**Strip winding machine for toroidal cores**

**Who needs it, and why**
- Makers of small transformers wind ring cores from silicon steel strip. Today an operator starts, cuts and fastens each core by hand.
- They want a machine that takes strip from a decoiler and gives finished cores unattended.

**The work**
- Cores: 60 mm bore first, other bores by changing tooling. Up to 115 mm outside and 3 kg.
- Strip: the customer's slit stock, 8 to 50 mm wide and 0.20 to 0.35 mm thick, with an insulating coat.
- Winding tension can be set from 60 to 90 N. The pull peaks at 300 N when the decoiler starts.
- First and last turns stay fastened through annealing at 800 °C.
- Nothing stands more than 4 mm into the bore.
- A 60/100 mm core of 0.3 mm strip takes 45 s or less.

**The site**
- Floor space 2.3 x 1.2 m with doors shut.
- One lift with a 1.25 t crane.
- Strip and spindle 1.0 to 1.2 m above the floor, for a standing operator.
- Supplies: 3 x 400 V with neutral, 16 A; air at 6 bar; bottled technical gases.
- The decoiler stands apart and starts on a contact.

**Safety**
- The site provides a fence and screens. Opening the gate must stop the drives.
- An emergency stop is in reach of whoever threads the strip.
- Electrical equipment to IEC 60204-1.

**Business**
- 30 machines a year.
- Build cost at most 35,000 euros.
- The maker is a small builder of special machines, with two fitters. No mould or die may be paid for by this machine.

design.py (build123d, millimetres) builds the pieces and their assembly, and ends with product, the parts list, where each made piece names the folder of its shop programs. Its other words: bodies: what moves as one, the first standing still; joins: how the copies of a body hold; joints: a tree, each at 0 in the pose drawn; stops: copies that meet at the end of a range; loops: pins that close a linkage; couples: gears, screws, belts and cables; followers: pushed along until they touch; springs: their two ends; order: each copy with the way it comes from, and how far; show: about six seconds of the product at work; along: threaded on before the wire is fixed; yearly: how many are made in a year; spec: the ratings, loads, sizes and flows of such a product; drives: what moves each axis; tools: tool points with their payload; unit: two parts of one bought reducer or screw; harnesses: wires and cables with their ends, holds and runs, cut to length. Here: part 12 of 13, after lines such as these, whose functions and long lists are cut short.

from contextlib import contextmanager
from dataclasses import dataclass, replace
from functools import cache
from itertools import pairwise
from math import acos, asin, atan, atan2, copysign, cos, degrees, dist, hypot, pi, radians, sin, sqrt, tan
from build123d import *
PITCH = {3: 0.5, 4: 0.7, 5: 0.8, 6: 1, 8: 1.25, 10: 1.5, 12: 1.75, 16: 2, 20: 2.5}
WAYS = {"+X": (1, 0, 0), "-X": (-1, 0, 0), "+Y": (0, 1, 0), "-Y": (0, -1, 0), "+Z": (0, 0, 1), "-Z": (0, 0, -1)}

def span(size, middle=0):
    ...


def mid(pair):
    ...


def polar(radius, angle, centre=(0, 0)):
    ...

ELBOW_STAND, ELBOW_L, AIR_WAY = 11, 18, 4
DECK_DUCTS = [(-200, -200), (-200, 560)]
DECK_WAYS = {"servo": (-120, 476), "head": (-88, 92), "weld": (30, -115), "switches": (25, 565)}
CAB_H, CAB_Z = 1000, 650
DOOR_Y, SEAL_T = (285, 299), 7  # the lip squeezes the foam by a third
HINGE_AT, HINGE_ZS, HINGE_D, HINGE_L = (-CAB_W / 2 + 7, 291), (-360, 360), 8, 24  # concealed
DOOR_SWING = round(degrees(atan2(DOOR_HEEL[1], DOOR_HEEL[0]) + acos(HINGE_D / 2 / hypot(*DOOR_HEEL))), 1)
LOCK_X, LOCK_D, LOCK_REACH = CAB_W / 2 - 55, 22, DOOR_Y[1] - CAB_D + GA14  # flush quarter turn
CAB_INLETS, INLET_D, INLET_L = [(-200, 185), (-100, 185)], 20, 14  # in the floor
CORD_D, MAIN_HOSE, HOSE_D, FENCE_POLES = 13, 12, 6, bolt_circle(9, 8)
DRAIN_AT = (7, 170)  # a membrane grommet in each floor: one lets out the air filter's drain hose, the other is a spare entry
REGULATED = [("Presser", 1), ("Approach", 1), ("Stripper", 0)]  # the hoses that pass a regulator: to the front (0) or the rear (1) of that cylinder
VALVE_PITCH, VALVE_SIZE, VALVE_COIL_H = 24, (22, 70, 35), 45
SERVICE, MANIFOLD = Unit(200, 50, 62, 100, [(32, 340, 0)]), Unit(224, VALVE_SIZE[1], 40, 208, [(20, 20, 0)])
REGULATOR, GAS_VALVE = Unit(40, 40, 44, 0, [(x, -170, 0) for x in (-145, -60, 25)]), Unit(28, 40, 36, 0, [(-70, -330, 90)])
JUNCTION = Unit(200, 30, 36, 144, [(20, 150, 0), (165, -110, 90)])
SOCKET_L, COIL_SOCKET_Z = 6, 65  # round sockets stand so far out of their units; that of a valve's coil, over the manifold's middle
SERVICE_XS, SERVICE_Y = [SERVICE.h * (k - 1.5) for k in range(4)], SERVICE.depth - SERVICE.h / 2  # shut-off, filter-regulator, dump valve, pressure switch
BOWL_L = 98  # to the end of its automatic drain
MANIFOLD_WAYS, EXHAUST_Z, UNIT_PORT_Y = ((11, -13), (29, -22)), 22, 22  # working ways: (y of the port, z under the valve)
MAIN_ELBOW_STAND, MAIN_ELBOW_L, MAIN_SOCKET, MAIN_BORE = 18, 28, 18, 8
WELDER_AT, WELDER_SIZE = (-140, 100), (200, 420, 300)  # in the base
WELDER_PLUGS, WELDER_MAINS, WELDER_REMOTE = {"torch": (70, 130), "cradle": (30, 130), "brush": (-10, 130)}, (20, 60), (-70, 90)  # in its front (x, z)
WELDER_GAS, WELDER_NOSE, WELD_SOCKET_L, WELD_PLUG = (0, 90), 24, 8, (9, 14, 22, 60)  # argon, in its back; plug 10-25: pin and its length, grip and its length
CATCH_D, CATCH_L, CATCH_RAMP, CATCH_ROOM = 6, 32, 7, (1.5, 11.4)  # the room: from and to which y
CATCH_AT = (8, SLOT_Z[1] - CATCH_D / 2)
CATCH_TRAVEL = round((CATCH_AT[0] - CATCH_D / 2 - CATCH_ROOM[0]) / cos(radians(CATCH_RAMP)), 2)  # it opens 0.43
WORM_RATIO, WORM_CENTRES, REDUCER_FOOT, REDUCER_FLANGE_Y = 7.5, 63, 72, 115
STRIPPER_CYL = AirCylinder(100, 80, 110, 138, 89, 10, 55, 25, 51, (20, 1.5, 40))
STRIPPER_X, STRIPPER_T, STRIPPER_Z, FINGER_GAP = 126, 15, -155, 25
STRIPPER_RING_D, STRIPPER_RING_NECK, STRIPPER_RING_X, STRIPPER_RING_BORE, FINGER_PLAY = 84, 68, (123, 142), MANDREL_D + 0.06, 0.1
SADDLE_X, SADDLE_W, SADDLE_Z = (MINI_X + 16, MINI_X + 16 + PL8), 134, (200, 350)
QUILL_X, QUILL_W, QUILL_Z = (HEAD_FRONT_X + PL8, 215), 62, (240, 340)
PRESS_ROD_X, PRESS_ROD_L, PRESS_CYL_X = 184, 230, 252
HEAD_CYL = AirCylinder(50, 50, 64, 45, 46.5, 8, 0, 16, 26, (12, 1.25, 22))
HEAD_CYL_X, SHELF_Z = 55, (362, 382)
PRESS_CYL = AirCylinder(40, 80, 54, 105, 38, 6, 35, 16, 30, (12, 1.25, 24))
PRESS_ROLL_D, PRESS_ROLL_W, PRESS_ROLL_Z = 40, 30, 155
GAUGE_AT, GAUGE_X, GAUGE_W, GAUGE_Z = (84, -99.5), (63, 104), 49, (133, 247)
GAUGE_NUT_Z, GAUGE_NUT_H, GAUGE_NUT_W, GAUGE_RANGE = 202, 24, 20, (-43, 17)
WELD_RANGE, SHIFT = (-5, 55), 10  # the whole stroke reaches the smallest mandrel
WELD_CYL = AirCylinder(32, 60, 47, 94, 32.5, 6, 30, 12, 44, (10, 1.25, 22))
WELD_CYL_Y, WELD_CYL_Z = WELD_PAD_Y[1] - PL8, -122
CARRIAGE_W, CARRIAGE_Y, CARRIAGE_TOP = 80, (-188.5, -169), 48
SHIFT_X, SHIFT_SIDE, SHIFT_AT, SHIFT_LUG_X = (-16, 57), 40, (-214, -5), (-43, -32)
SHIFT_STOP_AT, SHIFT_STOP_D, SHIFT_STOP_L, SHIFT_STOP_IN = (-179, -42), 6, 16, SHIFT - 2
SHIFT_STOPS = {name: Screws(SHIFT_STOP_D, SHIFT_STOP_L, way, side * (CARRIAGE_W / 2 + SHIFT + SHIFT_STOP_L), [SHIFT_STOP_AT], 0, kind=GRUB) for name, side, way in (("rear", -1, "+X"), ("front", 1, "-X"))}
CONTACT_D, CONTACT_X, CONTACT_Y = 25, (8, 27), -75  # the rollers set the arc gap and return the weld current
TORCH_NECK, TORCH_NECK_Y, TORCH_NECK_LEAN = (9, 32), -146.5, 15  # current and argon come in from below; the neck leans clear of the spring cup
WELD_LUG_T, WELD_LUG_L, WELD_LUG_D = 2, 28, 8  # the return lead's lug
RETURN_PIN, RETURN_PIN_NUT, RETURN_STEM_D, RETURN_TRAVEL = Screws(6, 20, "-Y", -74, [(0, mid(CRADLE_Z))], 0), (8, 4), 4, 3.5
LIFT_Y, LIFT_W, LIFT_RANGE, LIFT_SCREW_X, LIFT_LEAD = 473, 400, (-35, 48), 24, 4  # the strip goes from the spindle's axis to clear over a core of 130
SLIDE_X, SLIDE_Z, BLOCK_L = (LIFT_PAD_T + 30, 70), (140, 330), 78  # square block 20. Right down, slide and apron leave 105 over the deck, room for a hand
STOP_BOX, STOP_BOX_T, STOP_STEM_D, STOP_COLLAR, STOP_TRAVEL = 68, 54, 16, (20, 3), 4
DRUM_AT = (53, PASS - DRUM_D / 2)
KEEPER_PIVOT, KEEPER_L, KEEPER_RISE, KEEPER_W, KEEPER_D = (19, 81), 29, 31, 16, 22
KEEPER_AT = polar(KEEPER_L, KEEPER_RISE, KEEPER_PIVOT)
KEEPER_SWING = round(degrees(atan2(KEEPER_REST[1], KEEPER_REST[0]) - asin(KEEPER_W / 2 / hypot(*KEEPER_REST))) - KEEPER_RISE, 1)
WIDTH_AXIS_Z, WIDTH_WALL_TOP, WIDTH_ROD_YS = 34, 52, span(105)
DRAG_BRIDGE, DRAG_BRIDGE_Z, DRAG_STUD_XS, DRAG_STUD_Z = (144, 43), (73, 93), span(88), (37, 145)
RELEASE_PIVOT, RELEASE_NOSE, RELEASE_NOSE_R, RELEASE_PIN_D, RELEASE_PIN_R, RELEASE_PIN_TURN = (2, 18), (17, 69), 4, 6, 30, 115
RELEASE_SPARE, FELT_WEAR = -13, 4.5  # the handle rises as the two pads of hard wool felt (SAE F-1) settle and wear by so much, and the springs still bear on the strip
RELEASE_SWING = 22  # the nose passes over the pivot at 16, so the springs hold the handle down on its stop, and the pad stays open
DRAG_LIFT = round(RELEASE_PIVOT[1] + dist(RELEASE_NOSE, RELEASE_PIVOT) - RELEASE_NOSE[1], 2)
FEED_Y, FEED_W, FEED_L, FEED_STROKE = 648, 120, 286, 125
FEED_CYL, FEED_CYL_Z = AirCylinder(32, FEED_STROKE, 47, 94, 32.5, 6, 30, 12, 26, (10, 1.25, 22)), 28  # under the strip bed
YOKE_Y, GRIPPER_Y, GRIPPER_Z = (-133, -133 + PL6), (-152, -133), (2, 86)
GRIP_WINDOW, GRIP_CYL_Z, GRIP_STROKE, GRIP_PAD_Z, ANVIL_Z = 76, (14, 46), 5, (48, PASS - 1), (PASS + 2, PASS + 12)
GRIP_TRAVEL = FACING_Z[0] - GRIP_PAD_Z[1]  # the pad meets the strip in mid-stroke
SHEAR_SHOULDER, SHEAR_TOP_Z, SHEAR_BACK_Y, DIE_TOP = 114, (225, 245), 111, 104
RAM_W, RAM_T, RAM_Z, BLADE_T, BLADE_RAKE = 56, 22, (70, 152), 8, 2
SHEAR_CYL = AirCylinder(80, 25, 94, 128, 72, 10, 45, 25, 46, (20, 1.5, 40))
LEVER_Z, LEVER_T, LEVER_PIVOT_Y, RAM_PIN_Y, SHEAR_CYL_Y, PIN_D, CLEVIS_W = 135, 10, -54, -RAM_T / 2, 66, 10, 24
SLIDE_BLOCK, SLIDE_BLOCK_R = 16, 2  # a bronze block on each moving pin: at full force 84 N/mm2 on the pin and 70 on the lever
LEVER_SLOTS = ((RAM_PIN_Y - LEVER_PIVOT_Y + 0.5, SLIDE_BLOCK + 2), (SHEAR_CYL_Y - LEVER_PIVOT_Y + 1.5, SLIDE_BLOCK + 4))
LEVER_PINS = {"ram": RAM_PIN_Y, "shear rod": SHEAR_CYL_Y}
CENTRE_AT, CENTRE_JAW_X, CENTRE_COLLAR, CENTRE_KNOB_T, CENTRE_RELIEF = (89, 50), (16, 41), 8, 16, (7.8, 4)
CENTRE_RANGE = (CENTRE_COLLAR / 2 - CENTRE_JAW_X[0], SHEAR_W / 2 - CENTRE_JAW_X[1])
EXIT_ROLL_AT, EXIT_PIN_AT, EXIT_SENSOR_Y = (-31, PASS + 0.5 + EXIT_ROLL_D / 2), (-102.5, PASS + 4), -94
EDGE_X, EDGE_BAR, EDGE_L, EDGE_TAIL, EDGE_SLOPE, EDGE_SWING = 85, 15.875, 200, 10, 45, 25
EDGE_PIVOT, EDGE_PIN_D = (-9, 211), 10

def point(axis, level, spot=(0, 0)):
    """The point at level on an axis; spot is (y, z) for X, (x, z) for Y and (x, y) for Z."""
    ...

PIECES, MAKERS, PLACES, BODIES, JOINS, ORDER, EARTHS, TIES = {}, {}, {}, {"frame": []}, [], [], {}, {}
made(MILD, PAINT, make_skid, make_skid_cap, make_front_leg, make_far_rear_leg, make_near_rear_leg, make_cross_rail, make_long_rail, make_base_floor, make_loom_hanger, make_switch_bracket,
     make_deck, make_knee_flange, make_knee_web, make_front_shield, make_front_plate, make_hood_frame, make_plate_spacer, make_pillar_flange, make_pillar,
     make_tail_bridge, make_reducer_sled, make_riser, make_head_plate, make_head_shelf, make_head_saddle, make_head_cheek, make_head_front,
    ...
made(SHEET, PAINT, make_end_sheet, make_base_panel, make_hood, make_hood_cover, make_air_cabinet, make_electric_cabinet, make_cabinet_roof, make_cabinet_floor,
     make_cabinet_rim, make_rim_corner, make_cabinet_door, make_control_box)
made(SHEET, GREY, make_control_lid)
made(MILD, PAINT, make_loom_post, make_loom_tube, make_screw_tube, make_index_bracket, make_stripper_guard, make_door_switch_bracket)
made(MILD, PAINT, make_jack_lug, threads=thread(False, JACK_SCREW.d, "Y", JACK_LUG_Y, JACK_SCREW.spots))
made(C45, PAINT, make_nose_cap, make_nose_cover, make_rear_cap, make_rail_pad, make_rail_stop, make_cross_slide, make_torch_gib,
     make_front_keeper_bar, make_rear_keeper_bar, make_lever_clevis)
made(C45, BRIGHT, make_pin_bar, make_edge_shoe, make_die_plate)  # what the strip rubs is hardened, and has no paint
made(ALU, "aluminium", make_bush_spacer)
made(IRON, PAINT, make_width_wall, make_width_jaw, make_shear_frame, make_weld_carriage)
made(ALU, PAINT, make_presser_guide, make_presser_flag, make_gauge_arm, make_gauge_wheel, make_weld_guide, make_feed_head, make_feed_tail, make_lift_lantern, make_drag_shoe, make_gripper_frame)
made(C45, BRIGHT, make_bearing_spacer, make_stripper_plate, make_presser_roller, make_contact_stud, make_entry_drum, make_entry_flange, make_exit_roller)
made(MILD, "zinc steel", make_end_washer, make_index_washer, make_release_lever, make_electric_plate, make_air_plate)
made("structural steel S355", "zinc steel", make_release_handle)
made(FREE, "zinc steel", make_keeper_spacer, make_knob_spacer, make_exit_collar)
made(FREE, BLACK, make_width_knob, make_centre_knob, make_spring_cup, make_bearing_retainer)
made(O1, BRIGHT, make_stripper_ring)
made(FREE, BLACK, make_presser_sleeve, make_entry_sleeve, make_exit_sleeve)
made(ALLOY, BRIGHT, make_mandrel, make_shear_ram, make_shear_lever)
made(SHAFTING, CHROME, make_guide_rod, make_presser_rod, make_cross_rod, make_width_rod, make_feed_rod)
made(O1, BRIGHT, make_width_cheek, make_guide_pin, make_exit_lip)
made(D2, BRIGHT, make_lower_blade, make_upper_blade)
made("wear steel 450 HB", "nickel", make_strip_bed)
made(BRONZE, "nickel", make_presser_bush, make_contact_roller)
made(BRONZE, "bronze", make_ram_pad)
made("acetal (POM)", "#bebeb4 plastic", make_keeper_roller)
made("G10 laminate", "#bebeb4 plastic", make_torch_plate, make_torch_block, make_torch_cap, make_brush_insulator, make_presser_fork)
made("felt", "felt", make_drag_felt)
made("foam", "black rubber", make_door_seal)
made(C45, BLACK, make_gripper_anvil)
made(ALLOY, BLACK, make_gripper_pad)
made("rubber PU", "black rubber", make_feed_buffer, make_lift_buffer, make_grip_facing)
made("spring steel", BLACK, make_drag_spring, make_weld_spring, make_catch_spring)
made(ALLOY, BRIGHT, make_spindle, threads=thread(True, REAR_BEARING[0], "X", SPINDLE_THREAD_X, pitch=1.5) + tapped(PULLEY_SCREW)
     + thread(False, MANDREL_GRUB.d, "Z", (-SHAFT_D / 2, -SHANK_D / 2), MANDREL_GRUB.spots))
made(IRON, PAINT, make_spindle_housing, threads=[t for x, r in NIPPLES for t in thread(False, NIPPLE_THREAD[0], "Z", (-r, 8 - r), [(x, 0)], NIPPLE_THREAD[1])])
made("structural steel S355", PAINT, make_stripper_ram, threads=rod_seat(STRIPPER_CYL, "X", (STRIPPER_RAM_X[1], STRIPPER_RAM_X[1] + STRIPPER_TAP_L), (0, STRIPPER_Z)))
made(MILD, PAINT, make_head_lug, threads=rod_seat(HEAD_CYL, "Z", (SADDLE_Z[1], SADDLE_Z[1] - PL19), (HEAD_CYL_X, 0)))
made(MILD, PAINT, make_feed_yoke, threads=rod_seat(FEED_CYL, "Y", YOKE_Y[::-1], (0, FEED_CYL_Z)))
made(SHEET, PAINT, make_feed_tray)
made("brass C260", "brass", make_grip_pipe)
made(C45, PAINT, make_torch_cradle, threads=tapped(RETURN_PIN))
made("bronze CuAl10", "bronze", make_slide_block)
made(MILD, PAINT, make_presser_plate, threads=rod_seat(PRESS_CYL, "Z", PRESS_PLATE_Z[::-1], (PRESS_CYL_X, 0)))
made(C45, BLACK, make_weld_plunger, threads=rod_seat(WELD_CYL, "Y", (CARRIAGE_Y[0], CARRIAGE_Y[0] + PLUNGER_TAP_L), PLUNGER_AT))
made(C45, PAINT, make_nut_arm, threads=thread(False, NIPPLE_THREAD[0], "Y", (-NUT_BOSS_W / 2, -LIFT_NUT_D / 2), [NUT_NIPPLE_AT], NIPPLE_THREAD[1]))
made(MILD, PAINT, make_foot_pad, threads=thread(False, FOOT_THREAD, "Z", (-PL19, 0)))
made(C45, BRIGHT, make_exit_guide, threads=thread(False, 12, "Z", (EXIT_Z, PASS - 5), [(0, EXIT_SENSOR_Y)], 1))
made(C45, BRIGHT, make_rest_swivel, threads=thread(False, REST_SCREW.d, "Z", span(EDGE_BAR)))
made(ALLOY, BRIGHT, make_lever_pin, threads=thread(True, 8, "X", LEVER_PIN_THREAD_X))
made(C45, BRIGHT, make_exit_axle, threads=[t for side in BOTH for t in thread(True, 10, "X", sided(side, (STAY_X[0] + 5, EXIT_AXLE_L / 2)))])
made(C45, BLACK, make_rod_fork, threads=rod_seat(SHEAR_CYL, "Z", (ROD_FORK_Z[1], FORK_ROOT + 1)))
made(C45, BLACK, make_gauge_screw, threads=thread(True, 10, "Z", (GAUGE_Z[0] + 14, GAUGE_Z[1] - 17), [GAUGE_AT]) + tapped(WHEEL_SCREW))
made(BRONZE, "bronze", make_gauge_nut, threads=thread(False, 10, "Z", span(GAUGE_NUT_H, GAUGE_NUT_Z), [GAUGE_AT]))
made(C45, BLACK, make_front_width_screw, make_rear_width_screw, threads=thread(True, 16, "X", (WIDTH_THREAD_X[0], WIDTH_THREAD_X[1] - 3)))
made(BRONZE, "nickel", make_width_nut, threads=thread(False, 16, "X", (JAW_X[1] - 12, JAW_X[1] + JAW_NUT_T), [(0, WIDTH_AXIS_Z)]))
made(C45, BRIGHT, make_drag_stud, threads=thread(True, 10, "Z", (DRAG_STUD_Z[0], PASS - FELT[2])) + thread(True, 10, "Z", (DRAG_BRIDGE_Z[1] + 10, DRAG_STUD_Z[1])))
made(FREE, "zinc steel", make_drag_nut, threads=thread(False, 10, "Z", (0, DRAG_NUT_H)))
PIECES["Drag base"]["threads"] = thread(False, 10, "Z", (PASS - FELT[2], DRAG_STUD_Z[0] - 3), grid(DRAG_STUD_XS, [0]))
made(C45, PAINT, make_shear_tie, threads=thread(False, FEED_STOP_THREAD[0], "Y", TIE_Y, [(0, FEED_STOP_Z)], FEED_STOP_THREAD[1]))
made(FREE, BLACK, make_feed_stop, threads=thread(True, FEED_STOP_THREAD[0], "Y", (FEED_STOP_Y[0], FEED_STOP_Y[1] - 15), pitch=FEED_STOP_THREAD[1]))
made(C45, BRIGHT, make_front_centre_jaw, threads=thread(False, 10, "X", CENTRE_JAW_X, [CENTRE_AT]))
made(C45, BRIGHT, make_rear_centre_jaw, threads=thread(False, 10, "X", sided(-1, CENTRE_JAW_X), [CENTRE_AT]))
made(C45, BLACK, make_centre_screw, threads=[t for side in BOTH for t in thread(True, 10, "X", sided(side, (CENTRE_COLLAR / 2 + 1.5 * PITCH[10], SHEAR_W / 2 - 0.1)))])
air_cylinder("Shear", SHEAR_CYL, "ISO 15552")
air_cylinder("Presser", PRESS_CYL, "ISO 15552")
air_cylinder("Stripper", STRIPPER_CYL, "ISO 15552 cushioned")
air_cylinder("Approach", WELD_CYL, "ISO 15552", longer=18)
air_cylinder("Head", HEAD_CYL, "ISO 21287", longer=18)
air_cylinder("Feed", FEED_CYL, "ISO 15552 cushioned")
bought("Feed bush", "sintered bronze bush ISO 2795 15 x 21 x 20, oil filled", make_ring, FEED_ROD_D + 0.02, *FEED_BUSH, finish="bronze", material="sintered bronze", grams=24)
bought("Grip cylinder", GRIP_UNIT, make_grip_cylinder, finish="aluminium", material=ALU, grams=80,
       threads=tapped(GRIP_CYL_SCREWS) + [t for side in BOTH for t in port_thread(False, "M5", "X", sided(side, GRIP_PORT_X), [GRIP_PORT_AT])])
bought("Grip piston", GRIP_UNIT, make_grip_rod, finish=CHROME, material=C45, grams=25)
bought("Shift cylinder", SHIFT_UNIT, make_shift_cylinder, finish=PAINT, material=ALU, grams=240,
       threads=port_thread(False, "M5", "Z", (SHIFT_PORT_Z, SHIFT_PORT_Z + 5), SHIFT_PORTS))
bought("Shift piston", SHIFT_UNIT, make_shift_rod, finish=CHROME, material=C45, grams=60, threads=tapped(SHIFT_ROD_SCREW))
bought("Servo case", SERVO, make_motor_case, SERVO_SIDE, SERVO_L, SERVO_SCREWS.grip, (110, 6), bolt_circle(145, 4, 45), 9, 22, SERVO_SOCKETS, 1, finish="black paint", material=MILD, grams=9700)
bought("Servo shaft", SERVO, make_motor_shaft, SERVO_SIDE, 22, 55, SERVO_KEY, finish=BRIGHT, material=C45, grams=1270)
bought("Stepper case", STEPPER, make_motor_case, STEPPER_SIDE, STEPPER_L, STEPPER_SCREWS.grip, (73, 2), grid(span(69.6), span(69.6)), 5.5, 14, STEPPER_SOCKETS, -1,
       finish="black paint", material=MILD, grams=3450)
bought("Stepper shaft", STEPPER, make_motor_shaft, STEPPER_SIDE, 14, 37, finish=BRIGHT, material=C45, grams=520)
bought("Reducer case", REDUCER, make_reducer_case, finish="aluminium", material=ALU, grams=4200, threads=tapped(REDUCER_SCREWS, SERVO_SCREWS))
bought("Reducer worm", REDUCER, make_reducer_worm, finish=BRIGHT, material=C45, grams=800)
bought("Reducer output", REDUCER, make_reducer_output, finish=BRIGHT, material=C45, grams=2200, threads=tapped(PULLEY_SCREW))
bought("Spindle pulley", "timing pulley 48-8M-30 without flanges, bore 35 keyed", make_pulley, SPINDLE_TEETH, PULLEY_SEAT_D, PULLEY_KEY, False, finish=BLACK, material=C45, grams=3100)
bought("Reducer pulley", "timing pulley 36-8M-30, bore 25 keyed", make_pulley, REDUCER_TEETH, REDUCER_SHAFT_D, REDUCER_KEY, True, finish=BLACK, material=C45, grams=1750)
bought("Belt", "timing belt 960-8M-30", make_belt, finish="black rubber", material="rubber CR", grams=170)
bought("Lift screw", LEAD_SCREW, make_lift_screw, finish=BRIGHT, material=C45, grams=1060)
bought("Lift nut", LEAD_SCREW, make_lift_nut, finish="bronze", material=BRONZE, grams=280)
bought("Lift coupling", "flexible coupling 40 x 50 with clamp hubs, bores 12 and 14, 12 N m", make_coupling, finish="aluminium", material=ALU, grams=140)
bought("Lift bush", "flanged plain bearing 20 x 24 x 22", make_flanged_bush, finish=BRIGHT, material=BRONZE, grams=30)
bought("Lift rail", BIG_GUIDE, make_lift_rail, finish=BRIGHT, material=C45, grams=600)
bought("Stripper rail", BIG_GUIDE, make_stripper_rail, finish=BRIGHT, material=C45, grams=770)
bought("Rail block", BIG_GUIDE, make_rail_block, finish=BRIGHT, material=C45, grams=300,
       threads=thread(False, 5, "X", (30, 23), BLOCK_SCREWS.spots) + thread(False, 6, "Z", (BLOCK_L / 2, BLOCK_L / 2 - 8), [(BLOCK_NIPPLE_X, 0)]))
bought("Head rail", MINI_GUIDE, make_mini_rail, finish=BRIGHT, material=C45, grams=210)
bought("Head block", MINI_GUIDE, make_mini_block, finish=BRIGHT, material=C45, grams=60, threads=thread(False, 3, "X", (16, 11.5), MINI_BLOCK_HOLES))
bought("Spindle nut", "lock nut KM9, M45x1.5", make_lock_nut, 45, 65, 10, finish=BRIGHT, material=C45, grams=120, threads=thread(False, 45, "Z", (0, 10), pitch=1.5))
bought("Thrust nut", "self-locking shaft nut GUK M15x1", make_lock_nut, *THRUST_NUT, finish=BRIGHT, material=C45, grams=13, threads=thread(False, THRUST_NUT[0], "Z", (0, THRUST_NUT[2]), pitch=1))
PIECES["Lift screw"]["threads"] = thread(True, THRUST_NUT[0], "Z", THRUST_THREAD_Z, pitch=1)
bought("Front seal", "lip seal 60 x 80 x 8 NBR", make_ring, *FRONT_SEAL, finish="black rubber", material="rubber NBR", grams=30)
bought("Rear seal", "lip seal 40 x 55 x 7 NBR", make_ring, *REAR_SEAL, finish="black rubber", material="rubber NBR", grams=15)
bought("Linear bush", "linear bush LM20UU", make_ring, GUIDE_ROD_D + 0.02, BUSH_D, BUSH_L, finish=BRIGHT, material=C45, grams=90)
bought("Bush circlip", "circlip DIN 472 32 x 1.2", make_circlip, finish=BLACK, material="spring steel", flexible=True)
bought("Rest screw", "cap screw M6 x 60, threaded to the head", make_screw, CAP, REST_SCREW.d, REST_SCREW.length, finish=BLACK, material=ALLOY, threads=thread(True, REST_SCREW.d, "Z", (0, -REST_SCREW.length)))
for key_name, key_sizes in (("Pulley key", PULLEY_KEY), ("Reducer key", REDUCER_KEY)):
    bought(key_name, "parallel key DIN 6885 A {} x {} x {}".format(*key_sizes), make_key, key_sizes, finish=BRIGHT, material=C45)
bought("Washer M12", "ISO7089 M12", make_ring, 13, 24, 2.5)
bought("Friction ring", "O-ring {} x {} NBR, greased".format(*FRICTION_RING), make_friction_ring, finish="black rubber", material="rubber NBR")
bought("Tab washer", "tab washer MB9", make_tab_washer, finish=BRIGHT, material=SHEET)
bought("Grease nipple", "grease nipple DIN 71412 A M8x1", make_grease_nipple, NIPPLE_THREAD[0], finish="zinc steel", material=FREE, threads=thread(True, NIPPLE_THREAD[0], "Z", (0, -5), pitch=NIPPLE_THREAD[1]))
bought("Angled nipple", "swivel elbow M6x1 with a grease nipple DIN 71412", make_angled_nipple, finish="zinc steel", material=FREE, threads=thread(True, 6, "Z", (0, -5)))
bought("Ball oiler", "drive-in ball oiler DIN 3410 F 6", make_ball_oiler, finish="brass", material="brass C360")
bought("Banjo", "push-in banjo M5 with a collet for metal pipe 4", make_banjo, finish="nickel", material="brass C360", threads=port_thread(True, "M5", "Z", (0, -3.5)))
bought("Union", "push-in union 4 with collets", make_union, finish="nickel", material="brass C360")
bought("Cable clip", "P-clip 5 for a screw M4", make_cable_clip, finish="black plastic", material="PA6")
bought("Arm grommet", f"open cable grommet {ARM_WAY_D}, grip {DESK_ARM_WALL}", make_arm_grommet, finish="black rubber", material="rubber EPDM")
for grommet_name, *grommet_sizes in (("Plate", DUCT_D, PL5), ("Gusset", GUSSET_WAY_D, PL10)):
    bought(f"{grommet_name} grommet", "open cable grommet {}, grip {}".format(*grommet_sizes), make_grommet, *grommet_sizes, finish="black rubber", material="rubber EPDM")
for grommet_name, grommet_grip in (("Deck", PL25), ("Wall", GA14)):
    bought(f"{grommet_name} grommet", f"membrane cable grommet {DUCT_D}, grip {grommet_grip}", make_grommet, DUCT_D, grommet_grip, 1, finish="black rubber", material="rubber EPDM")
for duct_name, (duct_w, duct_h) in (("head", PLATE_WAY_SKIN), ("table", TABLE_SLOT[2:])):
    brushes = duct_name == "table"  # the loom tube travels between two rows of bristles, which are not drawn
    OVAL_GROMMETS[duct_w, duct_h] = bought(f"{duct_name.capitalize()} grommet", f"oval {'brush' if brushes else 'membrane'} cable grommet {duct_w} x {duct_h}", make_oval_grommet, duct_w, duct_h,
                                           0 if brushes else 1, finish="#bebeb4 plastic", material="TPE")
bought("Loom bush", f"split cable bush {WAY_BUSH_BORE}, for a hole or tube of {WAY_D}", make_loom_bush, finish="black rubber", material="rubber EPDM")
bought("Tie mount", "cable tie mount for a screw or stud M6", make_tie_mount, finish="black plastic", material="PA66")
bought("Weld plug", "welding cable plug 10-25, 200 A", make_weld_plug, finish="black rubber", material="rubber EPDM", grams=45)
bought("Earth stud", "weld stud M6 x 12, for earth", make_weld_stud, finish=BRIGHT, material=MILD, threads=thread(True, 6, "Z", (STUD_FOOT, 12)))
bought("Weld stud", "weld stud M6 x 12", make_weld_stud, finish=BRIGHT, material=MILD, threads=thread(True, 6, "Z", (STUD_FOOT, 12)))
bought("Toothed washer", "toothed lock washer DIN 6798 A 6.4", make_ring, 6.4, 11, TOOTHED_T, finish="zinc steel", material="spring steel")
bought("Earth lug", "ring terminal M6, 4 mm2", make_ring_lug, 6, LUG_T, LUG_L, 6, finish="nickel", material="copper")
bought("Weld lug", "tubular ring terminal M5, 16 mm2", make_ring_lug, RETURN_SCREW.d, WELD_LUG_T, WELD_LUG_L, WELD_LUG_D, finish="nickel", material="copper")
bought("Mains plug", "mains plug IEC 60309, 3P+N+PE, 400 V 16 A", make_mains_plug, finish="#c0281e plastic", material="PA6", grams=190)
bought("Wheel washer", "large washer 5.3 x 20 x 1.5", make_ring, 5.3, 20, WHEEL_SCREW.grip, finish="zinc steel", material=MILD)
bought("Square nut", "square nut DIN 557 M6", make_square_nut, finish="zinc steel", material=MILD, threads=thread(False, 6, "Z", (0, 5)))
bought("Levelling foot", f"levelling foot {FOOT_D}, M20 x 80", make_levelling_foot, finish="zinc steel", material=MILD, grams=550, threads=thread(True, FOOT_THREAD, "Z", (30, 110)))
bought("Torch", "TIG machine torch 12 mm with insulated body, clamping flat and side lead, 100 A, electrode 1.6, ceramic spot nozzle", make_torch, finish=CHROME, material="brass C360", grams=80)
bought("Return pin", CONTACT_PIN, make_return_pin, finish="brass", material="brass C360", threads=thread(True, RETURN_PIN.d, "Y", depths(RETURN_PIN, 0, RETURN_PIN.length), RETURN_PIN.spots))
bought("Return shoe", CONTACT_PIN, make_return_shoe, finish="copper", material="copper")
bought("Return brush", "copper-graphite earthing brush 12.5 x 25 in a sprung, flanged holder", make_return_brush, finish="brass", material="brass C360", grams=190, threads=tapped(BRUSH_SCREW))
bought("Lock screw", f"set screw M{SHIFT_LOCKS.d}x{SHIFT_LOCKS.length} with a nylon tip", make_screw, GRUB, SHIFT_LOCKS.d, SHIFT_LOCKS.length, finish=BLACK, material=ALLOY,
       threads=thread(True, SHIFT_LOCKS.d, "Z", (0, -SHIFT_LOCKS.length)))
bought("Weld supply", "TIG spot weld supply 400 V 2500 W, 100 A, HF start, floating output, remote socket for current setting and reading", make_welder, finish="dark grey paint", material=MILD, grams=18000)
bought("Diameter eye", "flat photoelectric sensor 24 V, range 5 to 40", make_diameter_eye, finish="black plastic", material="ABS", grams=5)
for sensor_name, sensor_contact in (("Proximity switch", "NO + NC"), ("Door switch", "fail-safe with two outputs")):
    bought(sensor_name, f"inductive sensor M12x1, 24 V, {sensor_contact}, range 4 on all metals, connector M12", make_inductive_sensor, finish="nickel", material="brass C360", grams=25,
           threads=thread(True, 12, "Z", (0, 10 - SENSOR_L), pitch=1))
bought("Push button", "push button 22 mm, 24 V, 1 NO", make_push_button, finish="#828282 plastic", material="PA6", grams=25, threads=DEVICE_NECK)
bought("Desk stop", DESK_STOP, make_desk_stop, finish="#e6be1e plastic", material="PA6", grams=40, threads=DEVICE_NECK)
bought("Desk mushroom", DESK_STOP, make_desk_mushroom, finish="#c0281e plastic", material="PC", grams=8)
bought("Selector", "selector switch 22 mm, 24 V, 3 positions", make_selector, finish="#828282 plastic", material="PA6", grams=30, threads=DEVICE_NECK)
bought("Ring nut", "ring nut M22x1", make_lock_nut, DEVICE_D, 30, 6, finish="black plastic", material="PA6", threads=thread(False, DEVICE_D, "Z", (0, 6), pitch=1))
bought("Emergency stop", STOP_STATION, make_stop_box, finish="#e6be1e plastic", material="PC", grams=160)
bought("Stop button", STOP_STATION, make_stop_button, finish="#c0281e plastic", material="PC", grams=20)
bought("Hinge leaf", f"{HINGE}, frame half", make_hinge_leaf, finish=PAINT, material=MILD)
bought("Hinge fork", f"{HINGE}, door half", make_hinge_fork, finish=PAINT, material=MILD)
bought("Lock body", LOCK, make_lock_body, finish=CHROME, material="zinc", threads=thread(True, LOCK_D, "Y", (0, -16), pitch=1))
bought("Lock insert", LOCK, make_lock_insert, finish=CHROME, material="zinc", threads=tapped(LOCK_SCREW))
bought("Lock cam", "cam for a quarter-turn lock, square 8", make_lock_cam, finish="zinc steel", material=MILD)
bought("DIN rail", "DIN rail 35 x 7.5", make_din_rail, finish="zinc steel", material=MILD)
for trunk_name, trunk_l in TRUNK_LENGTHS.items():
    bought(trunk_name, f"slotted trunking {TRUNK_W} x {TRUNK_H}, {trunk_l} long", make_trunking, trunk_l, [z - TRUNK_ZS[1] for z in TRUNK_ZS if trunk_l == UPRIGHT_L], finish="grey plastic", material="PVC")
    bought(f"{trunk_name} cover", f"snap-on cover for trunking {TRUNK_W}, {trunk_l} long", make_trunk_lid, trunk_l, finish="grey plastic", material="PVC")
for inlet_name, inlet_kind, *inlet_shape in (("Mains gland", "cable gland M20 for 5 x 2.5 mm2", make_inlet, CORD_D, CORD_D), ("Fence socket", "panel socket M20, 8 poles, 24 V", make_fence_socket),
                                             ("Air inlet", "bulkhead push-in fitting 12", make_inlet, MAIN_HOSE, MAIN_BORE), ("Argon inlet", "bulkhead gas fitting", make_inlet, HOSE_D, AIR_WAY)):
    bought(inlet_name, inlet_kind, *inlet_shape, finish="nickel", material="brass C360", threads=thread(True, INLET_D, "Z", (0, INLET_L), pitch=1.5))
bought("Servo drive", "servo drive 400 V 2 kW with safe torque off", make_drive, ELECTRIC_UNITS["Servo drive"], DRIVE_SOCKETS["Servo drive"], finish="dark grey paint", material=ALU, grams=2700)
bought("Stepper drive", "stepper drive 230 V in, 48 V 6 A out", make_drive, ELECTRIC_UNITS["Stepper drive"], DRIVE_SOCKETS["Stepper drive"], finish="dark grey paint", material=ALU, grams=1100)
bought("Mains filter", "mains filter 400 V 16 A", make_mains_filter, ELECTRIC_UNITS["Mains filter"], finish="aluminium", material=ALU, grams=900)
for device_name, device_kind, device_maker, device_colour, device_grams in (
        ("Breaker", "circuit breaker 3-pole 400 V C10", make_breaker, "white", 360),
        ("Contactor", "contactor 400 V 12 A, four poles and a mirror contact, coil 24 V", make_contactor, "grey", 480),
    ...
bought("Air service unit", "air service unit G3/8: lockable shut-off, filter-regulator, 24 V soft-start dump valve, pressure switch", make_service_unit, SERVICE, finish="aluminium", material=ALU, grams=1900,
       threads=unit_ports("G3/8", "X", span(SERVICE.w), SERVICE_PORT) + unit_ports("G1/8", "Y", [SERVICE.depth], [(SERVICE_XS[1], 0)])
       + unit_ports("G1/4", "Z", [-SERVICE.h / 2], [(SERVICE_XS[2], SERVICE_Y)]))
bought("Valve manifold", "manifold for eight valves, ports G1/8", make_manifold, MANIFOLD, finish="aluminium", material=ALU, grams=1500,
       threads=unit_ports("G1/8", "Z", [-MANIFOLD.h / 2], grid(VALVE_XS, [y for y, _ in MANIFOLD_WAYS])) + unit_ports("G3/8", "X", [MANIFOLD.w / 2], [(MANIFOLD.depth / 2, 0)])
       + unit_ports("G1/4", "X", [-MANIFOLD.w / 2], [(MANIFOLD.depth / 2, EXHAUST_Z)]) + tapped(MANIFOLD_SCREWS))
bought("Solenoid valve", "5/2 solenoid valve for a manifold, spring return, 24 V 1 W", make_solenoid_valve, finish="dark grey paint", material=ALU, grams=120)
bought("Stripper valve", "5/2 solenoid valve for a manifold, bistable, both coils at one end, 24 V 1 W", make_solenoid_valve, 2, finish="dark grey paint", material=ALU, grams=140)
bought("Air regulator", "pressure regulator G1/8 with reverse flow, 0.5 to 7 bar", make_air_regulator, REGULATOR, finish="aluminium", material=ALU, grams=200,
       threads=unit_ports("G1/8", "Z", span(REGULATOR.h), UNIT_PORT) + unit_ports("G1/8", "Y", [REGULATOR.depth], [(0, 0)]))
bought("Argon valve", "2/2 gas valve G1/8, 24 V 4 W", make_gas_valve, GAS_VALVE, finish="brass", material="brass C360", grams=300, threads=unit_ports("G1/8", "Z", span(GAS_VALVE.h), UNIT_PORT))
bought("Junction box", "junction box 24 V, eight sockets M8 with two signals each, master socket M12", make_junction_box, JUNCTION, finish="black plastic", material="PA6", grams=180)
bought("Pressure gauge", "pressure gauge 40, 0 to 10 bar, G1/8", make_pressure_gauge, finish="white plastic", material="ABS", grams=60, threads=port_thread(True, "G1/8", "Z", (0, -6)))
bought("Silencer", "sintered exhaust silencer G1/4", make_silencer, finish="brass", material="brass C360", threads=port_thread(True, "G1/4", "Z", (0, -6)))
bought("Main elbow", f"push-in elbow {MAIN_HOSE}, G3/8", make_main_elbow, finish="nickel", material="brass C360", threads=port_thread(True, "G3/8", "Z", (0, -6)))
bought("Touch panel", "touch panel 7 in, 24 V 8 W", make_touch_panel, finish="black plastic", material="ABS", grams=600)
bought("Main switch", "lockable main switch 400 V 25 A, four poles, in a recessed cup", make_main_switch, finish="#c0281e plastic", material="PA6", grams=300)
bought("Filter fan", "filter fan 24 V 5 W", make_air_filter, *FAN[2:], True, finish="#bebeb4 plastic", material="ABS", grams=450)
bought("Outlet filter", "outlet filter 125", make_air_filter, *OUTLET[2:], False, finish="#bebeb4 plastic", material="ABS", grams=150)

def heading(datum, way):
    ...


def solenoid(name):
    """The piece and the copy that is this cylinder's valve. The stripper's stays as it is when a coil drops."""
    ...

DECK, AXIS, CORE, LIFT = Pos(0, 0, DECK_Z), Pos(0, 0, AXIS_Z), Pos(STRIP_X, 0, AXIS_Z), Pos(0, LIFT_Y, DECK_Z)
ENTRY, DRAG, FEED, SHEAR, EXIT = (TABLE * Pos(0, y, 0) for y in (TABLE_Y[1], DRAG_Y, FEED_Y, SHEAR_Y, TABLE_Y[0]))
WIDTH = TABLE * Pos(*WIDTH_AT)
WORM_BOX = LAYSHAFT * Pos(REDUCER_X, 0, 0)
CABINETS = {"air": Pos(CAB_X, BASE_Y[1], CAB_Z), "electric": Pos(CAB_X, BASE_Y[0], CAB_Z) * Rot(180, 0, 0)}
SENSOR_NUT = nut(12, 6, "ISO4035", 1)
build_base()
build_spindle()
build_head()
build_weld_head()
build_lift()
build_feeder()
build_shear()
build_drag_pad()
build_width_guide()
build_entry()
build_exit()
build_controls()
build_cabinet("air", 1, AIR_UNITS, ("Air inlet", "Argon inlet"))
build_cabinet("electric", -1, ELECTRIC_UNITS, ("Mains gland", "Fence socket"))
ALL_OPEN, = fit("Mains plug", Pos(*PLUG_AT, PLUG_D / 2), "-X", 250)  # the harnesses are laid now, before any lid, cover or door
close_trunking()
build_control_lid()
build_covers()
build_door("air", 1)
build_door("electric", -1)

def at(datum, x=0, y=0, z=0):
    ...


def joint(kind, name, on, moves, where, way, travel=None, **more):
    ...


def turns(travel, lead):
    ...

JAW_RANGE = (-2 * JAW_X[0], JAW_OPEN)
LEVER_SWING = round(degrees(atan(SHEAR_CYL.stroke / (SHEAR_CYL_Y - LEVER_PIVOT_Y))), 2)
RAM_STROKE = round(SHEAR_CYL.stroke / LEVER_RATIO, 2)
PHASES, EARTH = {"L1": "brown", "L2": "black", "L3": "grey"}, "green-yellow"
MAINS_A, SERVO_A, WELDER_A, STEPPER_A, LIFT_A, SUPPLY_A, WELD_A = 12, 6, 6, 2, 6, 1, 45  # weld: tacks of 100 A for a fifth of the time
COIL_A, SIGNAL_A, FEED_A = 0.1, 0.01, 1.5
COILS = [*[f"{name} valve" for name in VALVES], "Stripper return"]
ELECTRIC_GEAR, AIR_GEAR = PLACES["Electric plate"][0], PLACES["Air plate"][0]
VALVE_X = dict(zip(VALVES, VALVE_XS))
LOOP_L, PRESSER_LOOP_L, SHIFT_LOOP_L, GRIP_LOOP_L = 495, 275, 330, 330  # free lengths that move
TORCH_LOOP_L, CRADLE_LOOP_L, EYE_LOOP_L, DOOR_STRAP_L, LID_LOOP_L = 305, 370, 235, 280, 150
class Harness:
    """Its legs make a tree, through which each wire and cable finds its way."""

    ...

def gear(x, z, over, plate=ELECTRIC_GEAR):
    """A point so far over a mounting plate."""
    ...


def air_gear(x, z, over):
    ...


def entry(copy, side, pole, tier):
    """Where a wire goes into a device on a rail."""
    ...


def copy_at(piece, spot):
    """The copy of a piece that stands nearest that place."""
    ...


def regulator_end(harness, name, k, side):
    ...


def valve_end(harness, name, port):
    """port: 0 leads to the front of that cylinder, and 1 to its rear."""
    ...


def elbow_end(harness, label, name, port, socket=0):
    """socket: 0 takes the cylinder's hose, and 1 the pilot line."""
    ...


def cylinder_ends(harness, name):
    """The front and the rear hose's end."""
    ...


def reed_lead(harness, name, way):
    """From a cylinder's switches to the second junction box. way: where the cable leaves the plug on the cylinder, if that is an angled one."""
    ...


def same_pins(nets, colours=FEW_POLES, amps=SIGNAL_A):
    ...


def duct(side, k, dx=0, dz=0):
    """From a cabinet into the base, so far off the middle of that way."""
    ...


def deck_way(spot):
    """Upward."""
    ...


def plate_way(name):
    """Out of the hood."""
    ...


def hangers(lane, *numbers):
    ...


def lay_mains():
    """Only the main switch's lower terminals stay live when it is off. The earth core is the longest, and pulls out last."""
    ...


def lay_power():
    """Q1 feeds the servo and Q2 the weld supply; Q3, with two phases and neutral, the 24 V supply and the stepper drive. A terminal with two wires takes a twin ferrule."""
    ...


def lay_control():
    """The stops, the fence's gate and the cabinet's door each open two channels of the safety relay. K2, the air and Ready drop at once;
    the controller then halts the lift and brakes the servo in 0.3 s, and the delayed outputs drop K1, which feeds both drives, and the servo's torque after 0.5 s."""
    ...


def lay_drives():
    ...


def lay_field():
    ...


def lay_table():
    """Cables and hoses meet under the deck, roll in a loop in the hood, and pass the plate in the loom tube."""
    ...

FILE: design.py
def lay_air():
    """The reed switches' leads go with their cylinders' hoses."""
    h = Harness("Air loom")
    exits = {"Presser": "-X", "Approach": "-Z", "Stripper": None, "Head": "-X", "Shift": "-Z"}
    ends = {name: cylinder_ends(h, name) for name in exits}
    for name, pair in ends.items():
        for port, far in enumerate(pair):
            if (name, port) in REGULATED:
                k = REGULATED.index((name, port))
                x, near, tie, zs = REGULATOR.places[k][0], regulator_end(h, f"{name} regulator", k, -1), "lower air tie", (-238, -252)
            else:
                x, near, tie, zs = MANIFOLD.places[0][0] + VALVE_X[name], valve_end(h, name, port), "upper air tie", (-66, -98)
            h.run(near, *([air_gear(x + 20, zs[0], UNIT_PORT_Y), air_gear(52, zs[1], UNIT_PORT_Y)] if x < 0 else []), tie)
            h.cable(HOSE_D, near, far)
    plugs = [reed_lead(h, name, way) for name, way in exits.items()]
    last = plugs[0]
    for name, plug in zip(list(ends)[1:], plugs[1:]):
        h.run(last, last := h.fork(f"beside {plug}", air_gear(140, JUNCTION.places[1][1] - VALVE_X[name] - 35, 92), "-Z"))
        h.run(plug, last)
    h.run(last, air_gear(95, -225, 50), "lower air tie")
    h.run("upper air tie", "lower air tie", air_gear(88, -345, 34), air_gear(97, -388, 20), h.sleeved(1, 0, -11, -2, (-212, 620, 300), "air far"))
    h.run("air far", (-235, 615, 525), *hangers("air", 4, 3, 2), (-225, -150, 575), h.fork("near duct", (*DECK_DUCTS[0], 700), "+Z"), (-203, -208, 760), "near post root")
    h.run("near post root", (-170, -200, 912), (-85, -152, 925), "Stripper front")
    h.run("near post root", (-215, -200, 912), "Stripper rear")
    h.run("near post root", (-182, -200, 912), "Stripper switches")
    h.run("near duct", (-190, -207, 755), (-162, -218, 783), "weld air inside", *plate_way("weld"), "weld air")
    h.run("weld air", (125, -258, 775), h.fork("approach", (160, -300, 815), "+Z"), "Approach front")
    h.run("approach", (184, -368, 848), "Approach rear")
    h.run("approach", "Approach switches")
    h.run("weld air", SHIFT_LOOP_L, (170, -225, 775), (228, -200, 850), "shift", cover="spiral")
    h.run("shift", "Shift front")
    h.ends["Shift front"]["after"] = TIES["shift"][0]  # on the bench, as the shelf hides it later
    h.run("shift", "Shift rear")
    h.run("shift", "Shift switches")
    h.run("air 3", (-205, 130, 578), (-112, 96, 645), *deck_way(DECK_WAYS["head"]), "head post root", "head post tip", (-97, 92, 1120), (-88, 87, 1175), *plate_way("head"), (26, 86, 1215), "head", "head top")
    h.run("head top", (42, 82, 1490), (85, 58, 1480), "Head front")
    h.run("head top", (32, 78, 1520), (82, 58, 1550), "Head rear")
    h.run("head top", (24, 70, 1495), "Head switches")
    h.run("head top", PRESSER_LOOP_L, (38, 86, 1515), (75, 84, 1532), (115, 72, 1500), "presser", cover="spiral")
    h.run("presser", (150, 60, 1348), "Presser front")
    h.run("presser", (150, 64, 1350), h.fork("presser top", (178, 58, 1380), "+Z"), (188, 44, 1478), "Presser rear")
    h.run("presser top", (195, 54, 1418), "Presser switches")

    for k, (name, port) in enumerate(REGULATED):
        h = Harness(f"{name} regulator feed")
        h.run(valve := valve_end(h, name, port), regulator_end(h, "regulator", k, 1))
        h.cable(HOSE_D, valve, "regulator")
    for name in ("Head", "Presser", "Shear"):
        h = Harness(f"{name} pilot line")
        h.run(*[elbow_end(h, label, name, port, 1) for port, label in enumerate(("check", "branch"))])
        h.cable(4, "check", "branch")
    h = Harness("Valve leads")
    for name, x in VALVE_X.items():
        box = h.end(f"{name} socket", "Junction box-1", "M8 4", "+Y", (x, JUNCTION.depth + SOCKET_L, 0), keyed="each lies over its valve")
        coil = h.end(f"{name} coil", "{}-{}".format(*solenoid(name)), "M8 4", "+Y", (0, VALVE_SIZE[2] + SOCKET_L, COIL_SOCKET_Z), keyed="each lies under its socket")
        h.run(box, air_gear(MANIFOLD.places[0][0] + x, 118, 142), coil)
        h.cable("sensor", box, coil, same_pins([None, COILS[-1] if name == "Stripper" else None, "0V", f"{name} valve"], amps=COIL_A))


def lay_supplies():
    def hose(name, d, start, *via):
        h = Harness(name)
        ends = [h.end(label, *end) for label, end in zip(("inlet", "outlet"), (start, via[-1]))]
        h.run(ends[0], *via[:-1], ends[1])
        h.cable(d, *ends)
        return h

    elbows = [(f"Main elbow-{k}", "fitting", "+X", (MAIN_ELBOW_L - MAIN_SOCKET, 0, MAIN_ELBOW_STAND)) for k in (1, 2, 3)]
    air, argon = ((f"{name} inlet-1", "fitting", "+Z", (0, 0, INLET_L - MAIN_SOCKET)) for name in ("Air", "Argon"))
    gas_in, gas_out = ((copy_at("Push-in 6 G1/8", PLACES["Argon valve"][0] * Pos(0, UNIT_PORT_Y, z)), "fitting", "+Z", (0, 0, ELBOW_L)) for z in span(GAS_VALVE.h))
    h = hose("Air supply", MAIN_HOSE, air, air_gear(-200, -300, 100), "lower supply tie", "upper supply tie", elbows[0])
    h.end("bowl", "Air service unit-1", "fitting", "-Z", (SERVICE_XS[1], SERVICE_Y, -SERVICE.h / 2 - BOWL_L))
    h.ends["drain"] = {"by": "open", "at": at(AIR_GEAR, *DRAIN_AT, -CAB_H / 2 - 80), "out": WAYS["+Z"]}
    h.run("bowl", air_gear(-25, 190, 35), air_gear(-120, 172, 20), "upper supply tie")
    h.run("lower supply tie", air_gear(-175, -170, 70), air_gear(-20, -400, 140), at(AIR_GEAR, *DRAIN_AT, -CAB_H / 2), "drain")
    h.cable(HOSE_D, "bowl", "drain")
    hose("Manifold feed", MAIN_HOSE, elbows[1], air_gear(150, 150, 48), elbows[2])
    hose("Argon supply", HOSE_D, argon, air_gear(-135, -400, 105), air_gear(-145, -340, 38), gas_in)
    hose("Argon feed", HOSE_D, gas_out, air_gear(50, -345, 30), air_gear(95, -412, 30), *duct(1, 0, 3, -20), (-160, 500, 240),
         ("Weld supply-1", "fitting", "+Y", point("Y", WELDER_SIZE[1] / 2 + WELDER_NOSE, WELDER_GAS)))


def lay_weld():
    """The argon passes the torch's plug and cable. The loops to torch and cradle hang under the spring cup."""
    h, plug_l = Harness("Weld leads"), WELD_PLUG[3]
    h.fork("plugs", (-25, -225, 375), "+Z")
    for k, (name, (x, z)) in enumerate(WELDER_PLUGS.items(), 1):
        h.end(f"{name} plug", f"Weld plug-{k}", "lead", "+Z", (0, 0, plug_l))
        h.run(f"{name} plug", (WELDER_AT[0] + x + 18, -222, 318), "plugs")
    h.end("torch", "Torch-1", "lead", "-Z", (0, 0, -TORCH_NECK[1]), Pos(0, TORCH_NECK_Y, 0) * Rot(0, TORCH_NECK_LEAN, 0))
    h.cable("torch", "torch plug", "torch", amps=WELD_A)
    for k, (name, on) in enumerate((("brush", "Return brush-1"), ("cradle", "Torch cradle-1")), 1):
        h.end(name, f"Weld lug-{k}", "ring M5", "+X", (WELD_LUG_L, 0, WELD_LUG_D / 2 + 0.2), on=on, drawn=f"Weld lug-{k}")
        h.wire("Work", f"{name} plug.1", f"{name}.1", 16, "flex black", WELD_A)
    h.run("plugs", (15, -175, 430), "weld post tip", "weld post root", *deck_way(DECK_WAYS["weld"]), "weld leads", (50, -105, 930), "brush")
    h.run("weld leads", TORCH_LOOP_L, (60, -120, 900), (135, -138, 930), "torch")
    h.run("weld leads", CRADLE_LOOP_L, (70, -108, 890), (170, -98, 885), (222, -84, 940), "cradle")


def lay_earths():
    """4 mm2, with a stud for each lead. A cover's strap is long enough to hold it off while its nut is undone."""
    h = Harness("Cabinet earth")
    for k, (name, pole, via) in enumerate((("electric cabinet", "cabinet", [(-140, -470, 295), (-62, -515, 292)]),
                                           ("frame for supply", "frame", [gear(-150, -370, 45), *duct(-1, 1, 6, -16), (-135, -330, 205), (-200, -284, 178)]))):
        h.wire("PE", h.terminal(f"XE {pole}", "Earth terminals-1", pole, entry("Earth terminals-1", -1, k, 0)), f"{h.lug(name)}.1", 4, EARTH)
        h.run(f"XE {pole}", *via, name)
    straps = {"air cabinet": [(-100, 620, 220), *duct(1, 1, 10, -15)[::-1], (-95, 750, 262), (-55, 795, 285)],
              "air door": [DOOR_STRAP_L, (-545, 905, 490), (-515, 935, 515), (-488, 960, 490)], "electric door": [DOOR_STRAP_L, (-545, -625, 810), (-515, -655, 785), (-488, -680, 810)],
              "hood": [(-328, -365, 780), (-335, -385, 850)], "hood cover": [(-335, -250, 760), (-345, -300, 810), (-365, -260, 875)],
              "rear panel": [(-325, -270, 185), (-335, -295, 300), (-362, -275, 420)], "front panel": [(50, -270, 185), (60, -295, 300), (86, -275, 420)]}
    for name, via in straps.items():
        h = Harness(f"{name.capitalize()} strap", {"hood": "@hood", "air door": "@air door", "electric door": "@electric door"}.get(name, ALL_OPEN))
        h.run(h.lug(f"frame for {name}"), *via, h.lug(name))
        h.wire("PE", f"frame for {name}.1", f"{name}.1", 4, f"flex {EARTH}")


lay_mains()
lay_power()
lay_control()
lay_drives()
lay_field()
lay_table()
lay_air()
lay_supplies()
lay_weld()
lay_earths()


product = {
    "name": "Strip winding machine for toroidal cores",
    "yearly": 30,

    "pieces": PIECES,
    "bodies": BODIES,
    "joins": JOINS,
    "joints": [
        joint("hinge", "spindle", "frame", "spindle", at(AXIS), "+X"),
        joint("slide", "strip catch", "spindle", "strip catch", at(CORE, 0, *CATCH_AT), (0, *polar(1, 180 + CATCH_RAMP)), (0, CATCH_TRAVEL)),
        joint("hinge", "layshaft", "frame", "layshaft", at(WORM_BOX), "+X"),
        joint("hinge", "servo rotor", "frame", "servo rotor", at(WORM_BOX, z=WORM_CENTRES), "+Y"),
        joint("slide", "stripper", "frame", "stripper", at(AXIS, z=STRIPPER_Z), "+X", (0, STRIPPER_CYL.stroke)),
        joint("slide", "stripper ring", "spindle", "stripper ring", at(AXIS, mid(STRIPPER_RING_X)), "+X", (0, STRIPPER_CYL.stroke)),
        joint("slide", "head", "frame", "head", at(AXIS, HEAD_CYL_X, 0, mid(SADDLE_Z)), "-Z", (0, HEAD_CYL.stroke)),
        joint("slide", "presser", "head", "presser", at(AXIS, PRESS_ROD_X, 0, mid(QUILL_Z)), "-Z", (0, PRESS_CYL.stroke)),
        joint("hinge", "presser roller", "presser", "presser roller", at(CORE, z=PRESS_ROLL_Z), "+X"),
        joint("hinge", "gauge wheel", "frame", "gauge wheel", at(AXIS, *GAUGE_AT, GAUGE_Z[1]), "-Z", turns(GAUGE_RANGE, PITCH[10]), holds_by=["Friction ring-1", "Gauge wheel-1"]),
        joint("slide", "gauge arm", "frame", "gauge arm", at(AXIS, *GAUGE_AT, GAUGE_NUT_Z), "+Z", GAUGE_RANGE),
        joint("slide", "weld approach", "frame", "approach rod", at(CORE, 0, WELD_CYL_Y, WELD_CYL_Z), "+Y", WELD_RANGE),
        joint("slide", "weld slide", "approach rod", "weld carriage", at(CORE, 0, mid(CARRIAGE_Y), WELD_CYL_Z), "+Y", (-WELD_CYL.stroke, 0), after={"weld approach": WELD_RANGE[1]}),
        joint("slide", "weld shift", "weld carriage", "torch", at(CORE, 0, *SHIFT_AT), "+X", span(2 * SHIFT)),
        *[joint("screw", f"{name} shift stop", "torch", f"{name} shift stop", at(CORE, stop.seat, *SHIFT_STOP_AT), stop.way, turns((0, SHIFT_STOP_IN), PITCH[stop.d]), pitch=PITCH[stop.d],
                holds_by=[f"Lock screw-{k}", *BODIES[f"{name} shift stop"]]) for k, (name, stop) in enumerate(SHIFT_STOPS.items(), 1)],
        *[joint("hinge", name, "torch", name, at(CORE, y=CONTACT_Y), "+X") for name in ("front contact", "rear contact")],
        joint("slide", "return pin", "torch", "return shoe", at(CORE, *point("Y", RETURN_PIN.seat, RETURN_PIN.spots[0])), "-Y", (0, RETURN_TRAVEL)),
        joint("slide", "table lift", "frame", "table", at(LIFT, LIFT_SCREW_X, 0, mid(SLIDE_Z)), "+Z", LIFT_RANGE),
        joint("hinge", "lift screw", "frame", "lift screw", at(LIFT, LIFT_SCREW_X), "-Z"),
        joint("slide", "feed", "table", "gripper", at(FEED, z=FEED_CYL_Z), "-Y", (-FEED_STROKE, 0)),
        joint("slide", "grip", "gripper", "grip pad", at(FEED, 0, mid(GRIPPER_Y), GRIP_CYL_Z[1]), "+Z", (0, GRIP_TRAVEL)),
        joint("slide", "shear", "table", "shear rod", at(SHEAR, 0, SHEAR_CYL_Y, SHEAR_TOP_Z[1]), "-Z", (0, SHEAR_CYL.stroke)),
        joint("hinge", "shear lever", "table", "shear lever", at(SHEAR, 0, LEVER_PIVOT_Y, LEVER_Z), "-X", (0, LEVER_SWING)),
        joint("slide", "ram", "table", "ram", at(SHEAR, 0, RAM_PIN_Y, mid(RAM_Z)), "-Z", (0, RAM_STROKE)),
        *[joint("slide", f"{name} block", "shear lever", f"{name} block", at(SHEAR, 0, y, LEVER_Z), "+Y", (-0.5, length - SLIDE_BLOCK - 0.5)) for (name, y), (_, length) in zip(LEVER_PINS.items(), LEVER_SLOTS)],
        joint("hinge", "centre knobs", "table", "centre knobs", at(SHEAR, 0, *CENTRE_AT), "-X", turns(CENTRE_RANGE, PITCH[10]), holds_by=["Friction ring-2", "Centre knob-1"]),
        *[joint("slide", f"{name} centre jaw", "table", f"{name} centre jaw", at(SHEAR, 0, *CENTRE_AT), way, CENTRE_RANGE) for name, way in (("front", "+X"), ("rear", "-X"))],
        joint("hinge", "release", "table", "release", at(DRAG, 0, *RELEASE_PIVOT), "+X", (RELEASE_SPARE, RELEASE_SWING), holds_by="hand"),
        joint("slide", "drag pad", "table", "drag pad", at(DRAG, z=mid(DRAG_BRIDGE_Z)), "+Z", (0, DRAG_LIFT)),
        *[joint("hinge", f"{name} knob", "table", f"{name} knob", at(WIDTH, z=WIDTH_AXIS_Z), way, turns(JAW_RANGE, PITCH[16]), holds_by=brake)
          for name, way, brake in (("front", "-X", ["Friction ring-4", "Width knob-1"]), ("rear", "+X", ["Friction ring-5", "Knob spacer-1"]))],
        *[joint("slide", f"{name} jaw", "table", f"{name} jaw", at(WIDTH, z=WIDTH_AXIS_Z), way, JAW_RANGE) for name, way in (("front", "+X"), ("rear", "-X"))],
        joint("hinge", "entry drum", "table", "entry drum", at(ENTRY, 0, *DRUM_AT), "+X"),
        joint("hinge", "keeper", "table", "keeper", at(ENTRY, 0, *KEEPER_PIVOT), "+X", (0, KEEPER_SWING), holds_by="hand"),
        joint("hinge", "keeper roller", "keeper", "keeper roller", at(ENTRY, 0, *KEEPER_AT), "+X"),
        joint("hinge", "exit roller", "table", "exit roller", at(EXIT, 0, *EXIT_ROLL_AT), "+X"),
        joint("hinge", "edge arm", "table", "edge arm", at(EXIT, EDGE_X, *EDGE_PIVOT), "-X", (0, EDGE_SWING), holds_by="hand"),
        joint("slide", "table stop", "table", "table stop", at(PLACES["Stop button"][0], z=-STOP_BOX / 2), "-X", (0, STOP_TRAVEL), holds_by=["Emergency stop-1", "Stop button-1"]),
        joint("slide", "desk stop", "table", "desk stop", at(PLACES["Desk stop"][0]), heading(PLACES["Desk stop"][0], "-Z"), (0, STOP_TRAVEL), holds_by=["Desk stop-1", "Desk mushroom-1"]),
        *[joint("hinge", f"{name} door", "frame", f"{name} door", at(datum, *HINGE_AT), heading(datum, "+Z"), (0, DOOR_SWING), holds_by="hand") for name, datum in CABINETS.items()],
        *[joint("hinge", f"{name} lock", f"{name} door", f"{name} lock", at(datum, LOCK_X, DOOR_Y[1]), heading(datum, "+Y"), (0, 90), holds_by=[f"Lock body-{k}", f"Lock insert-{k}"])
          for k, (name, datum) in enumerate(CABINETS.items(), 1)],
    ],
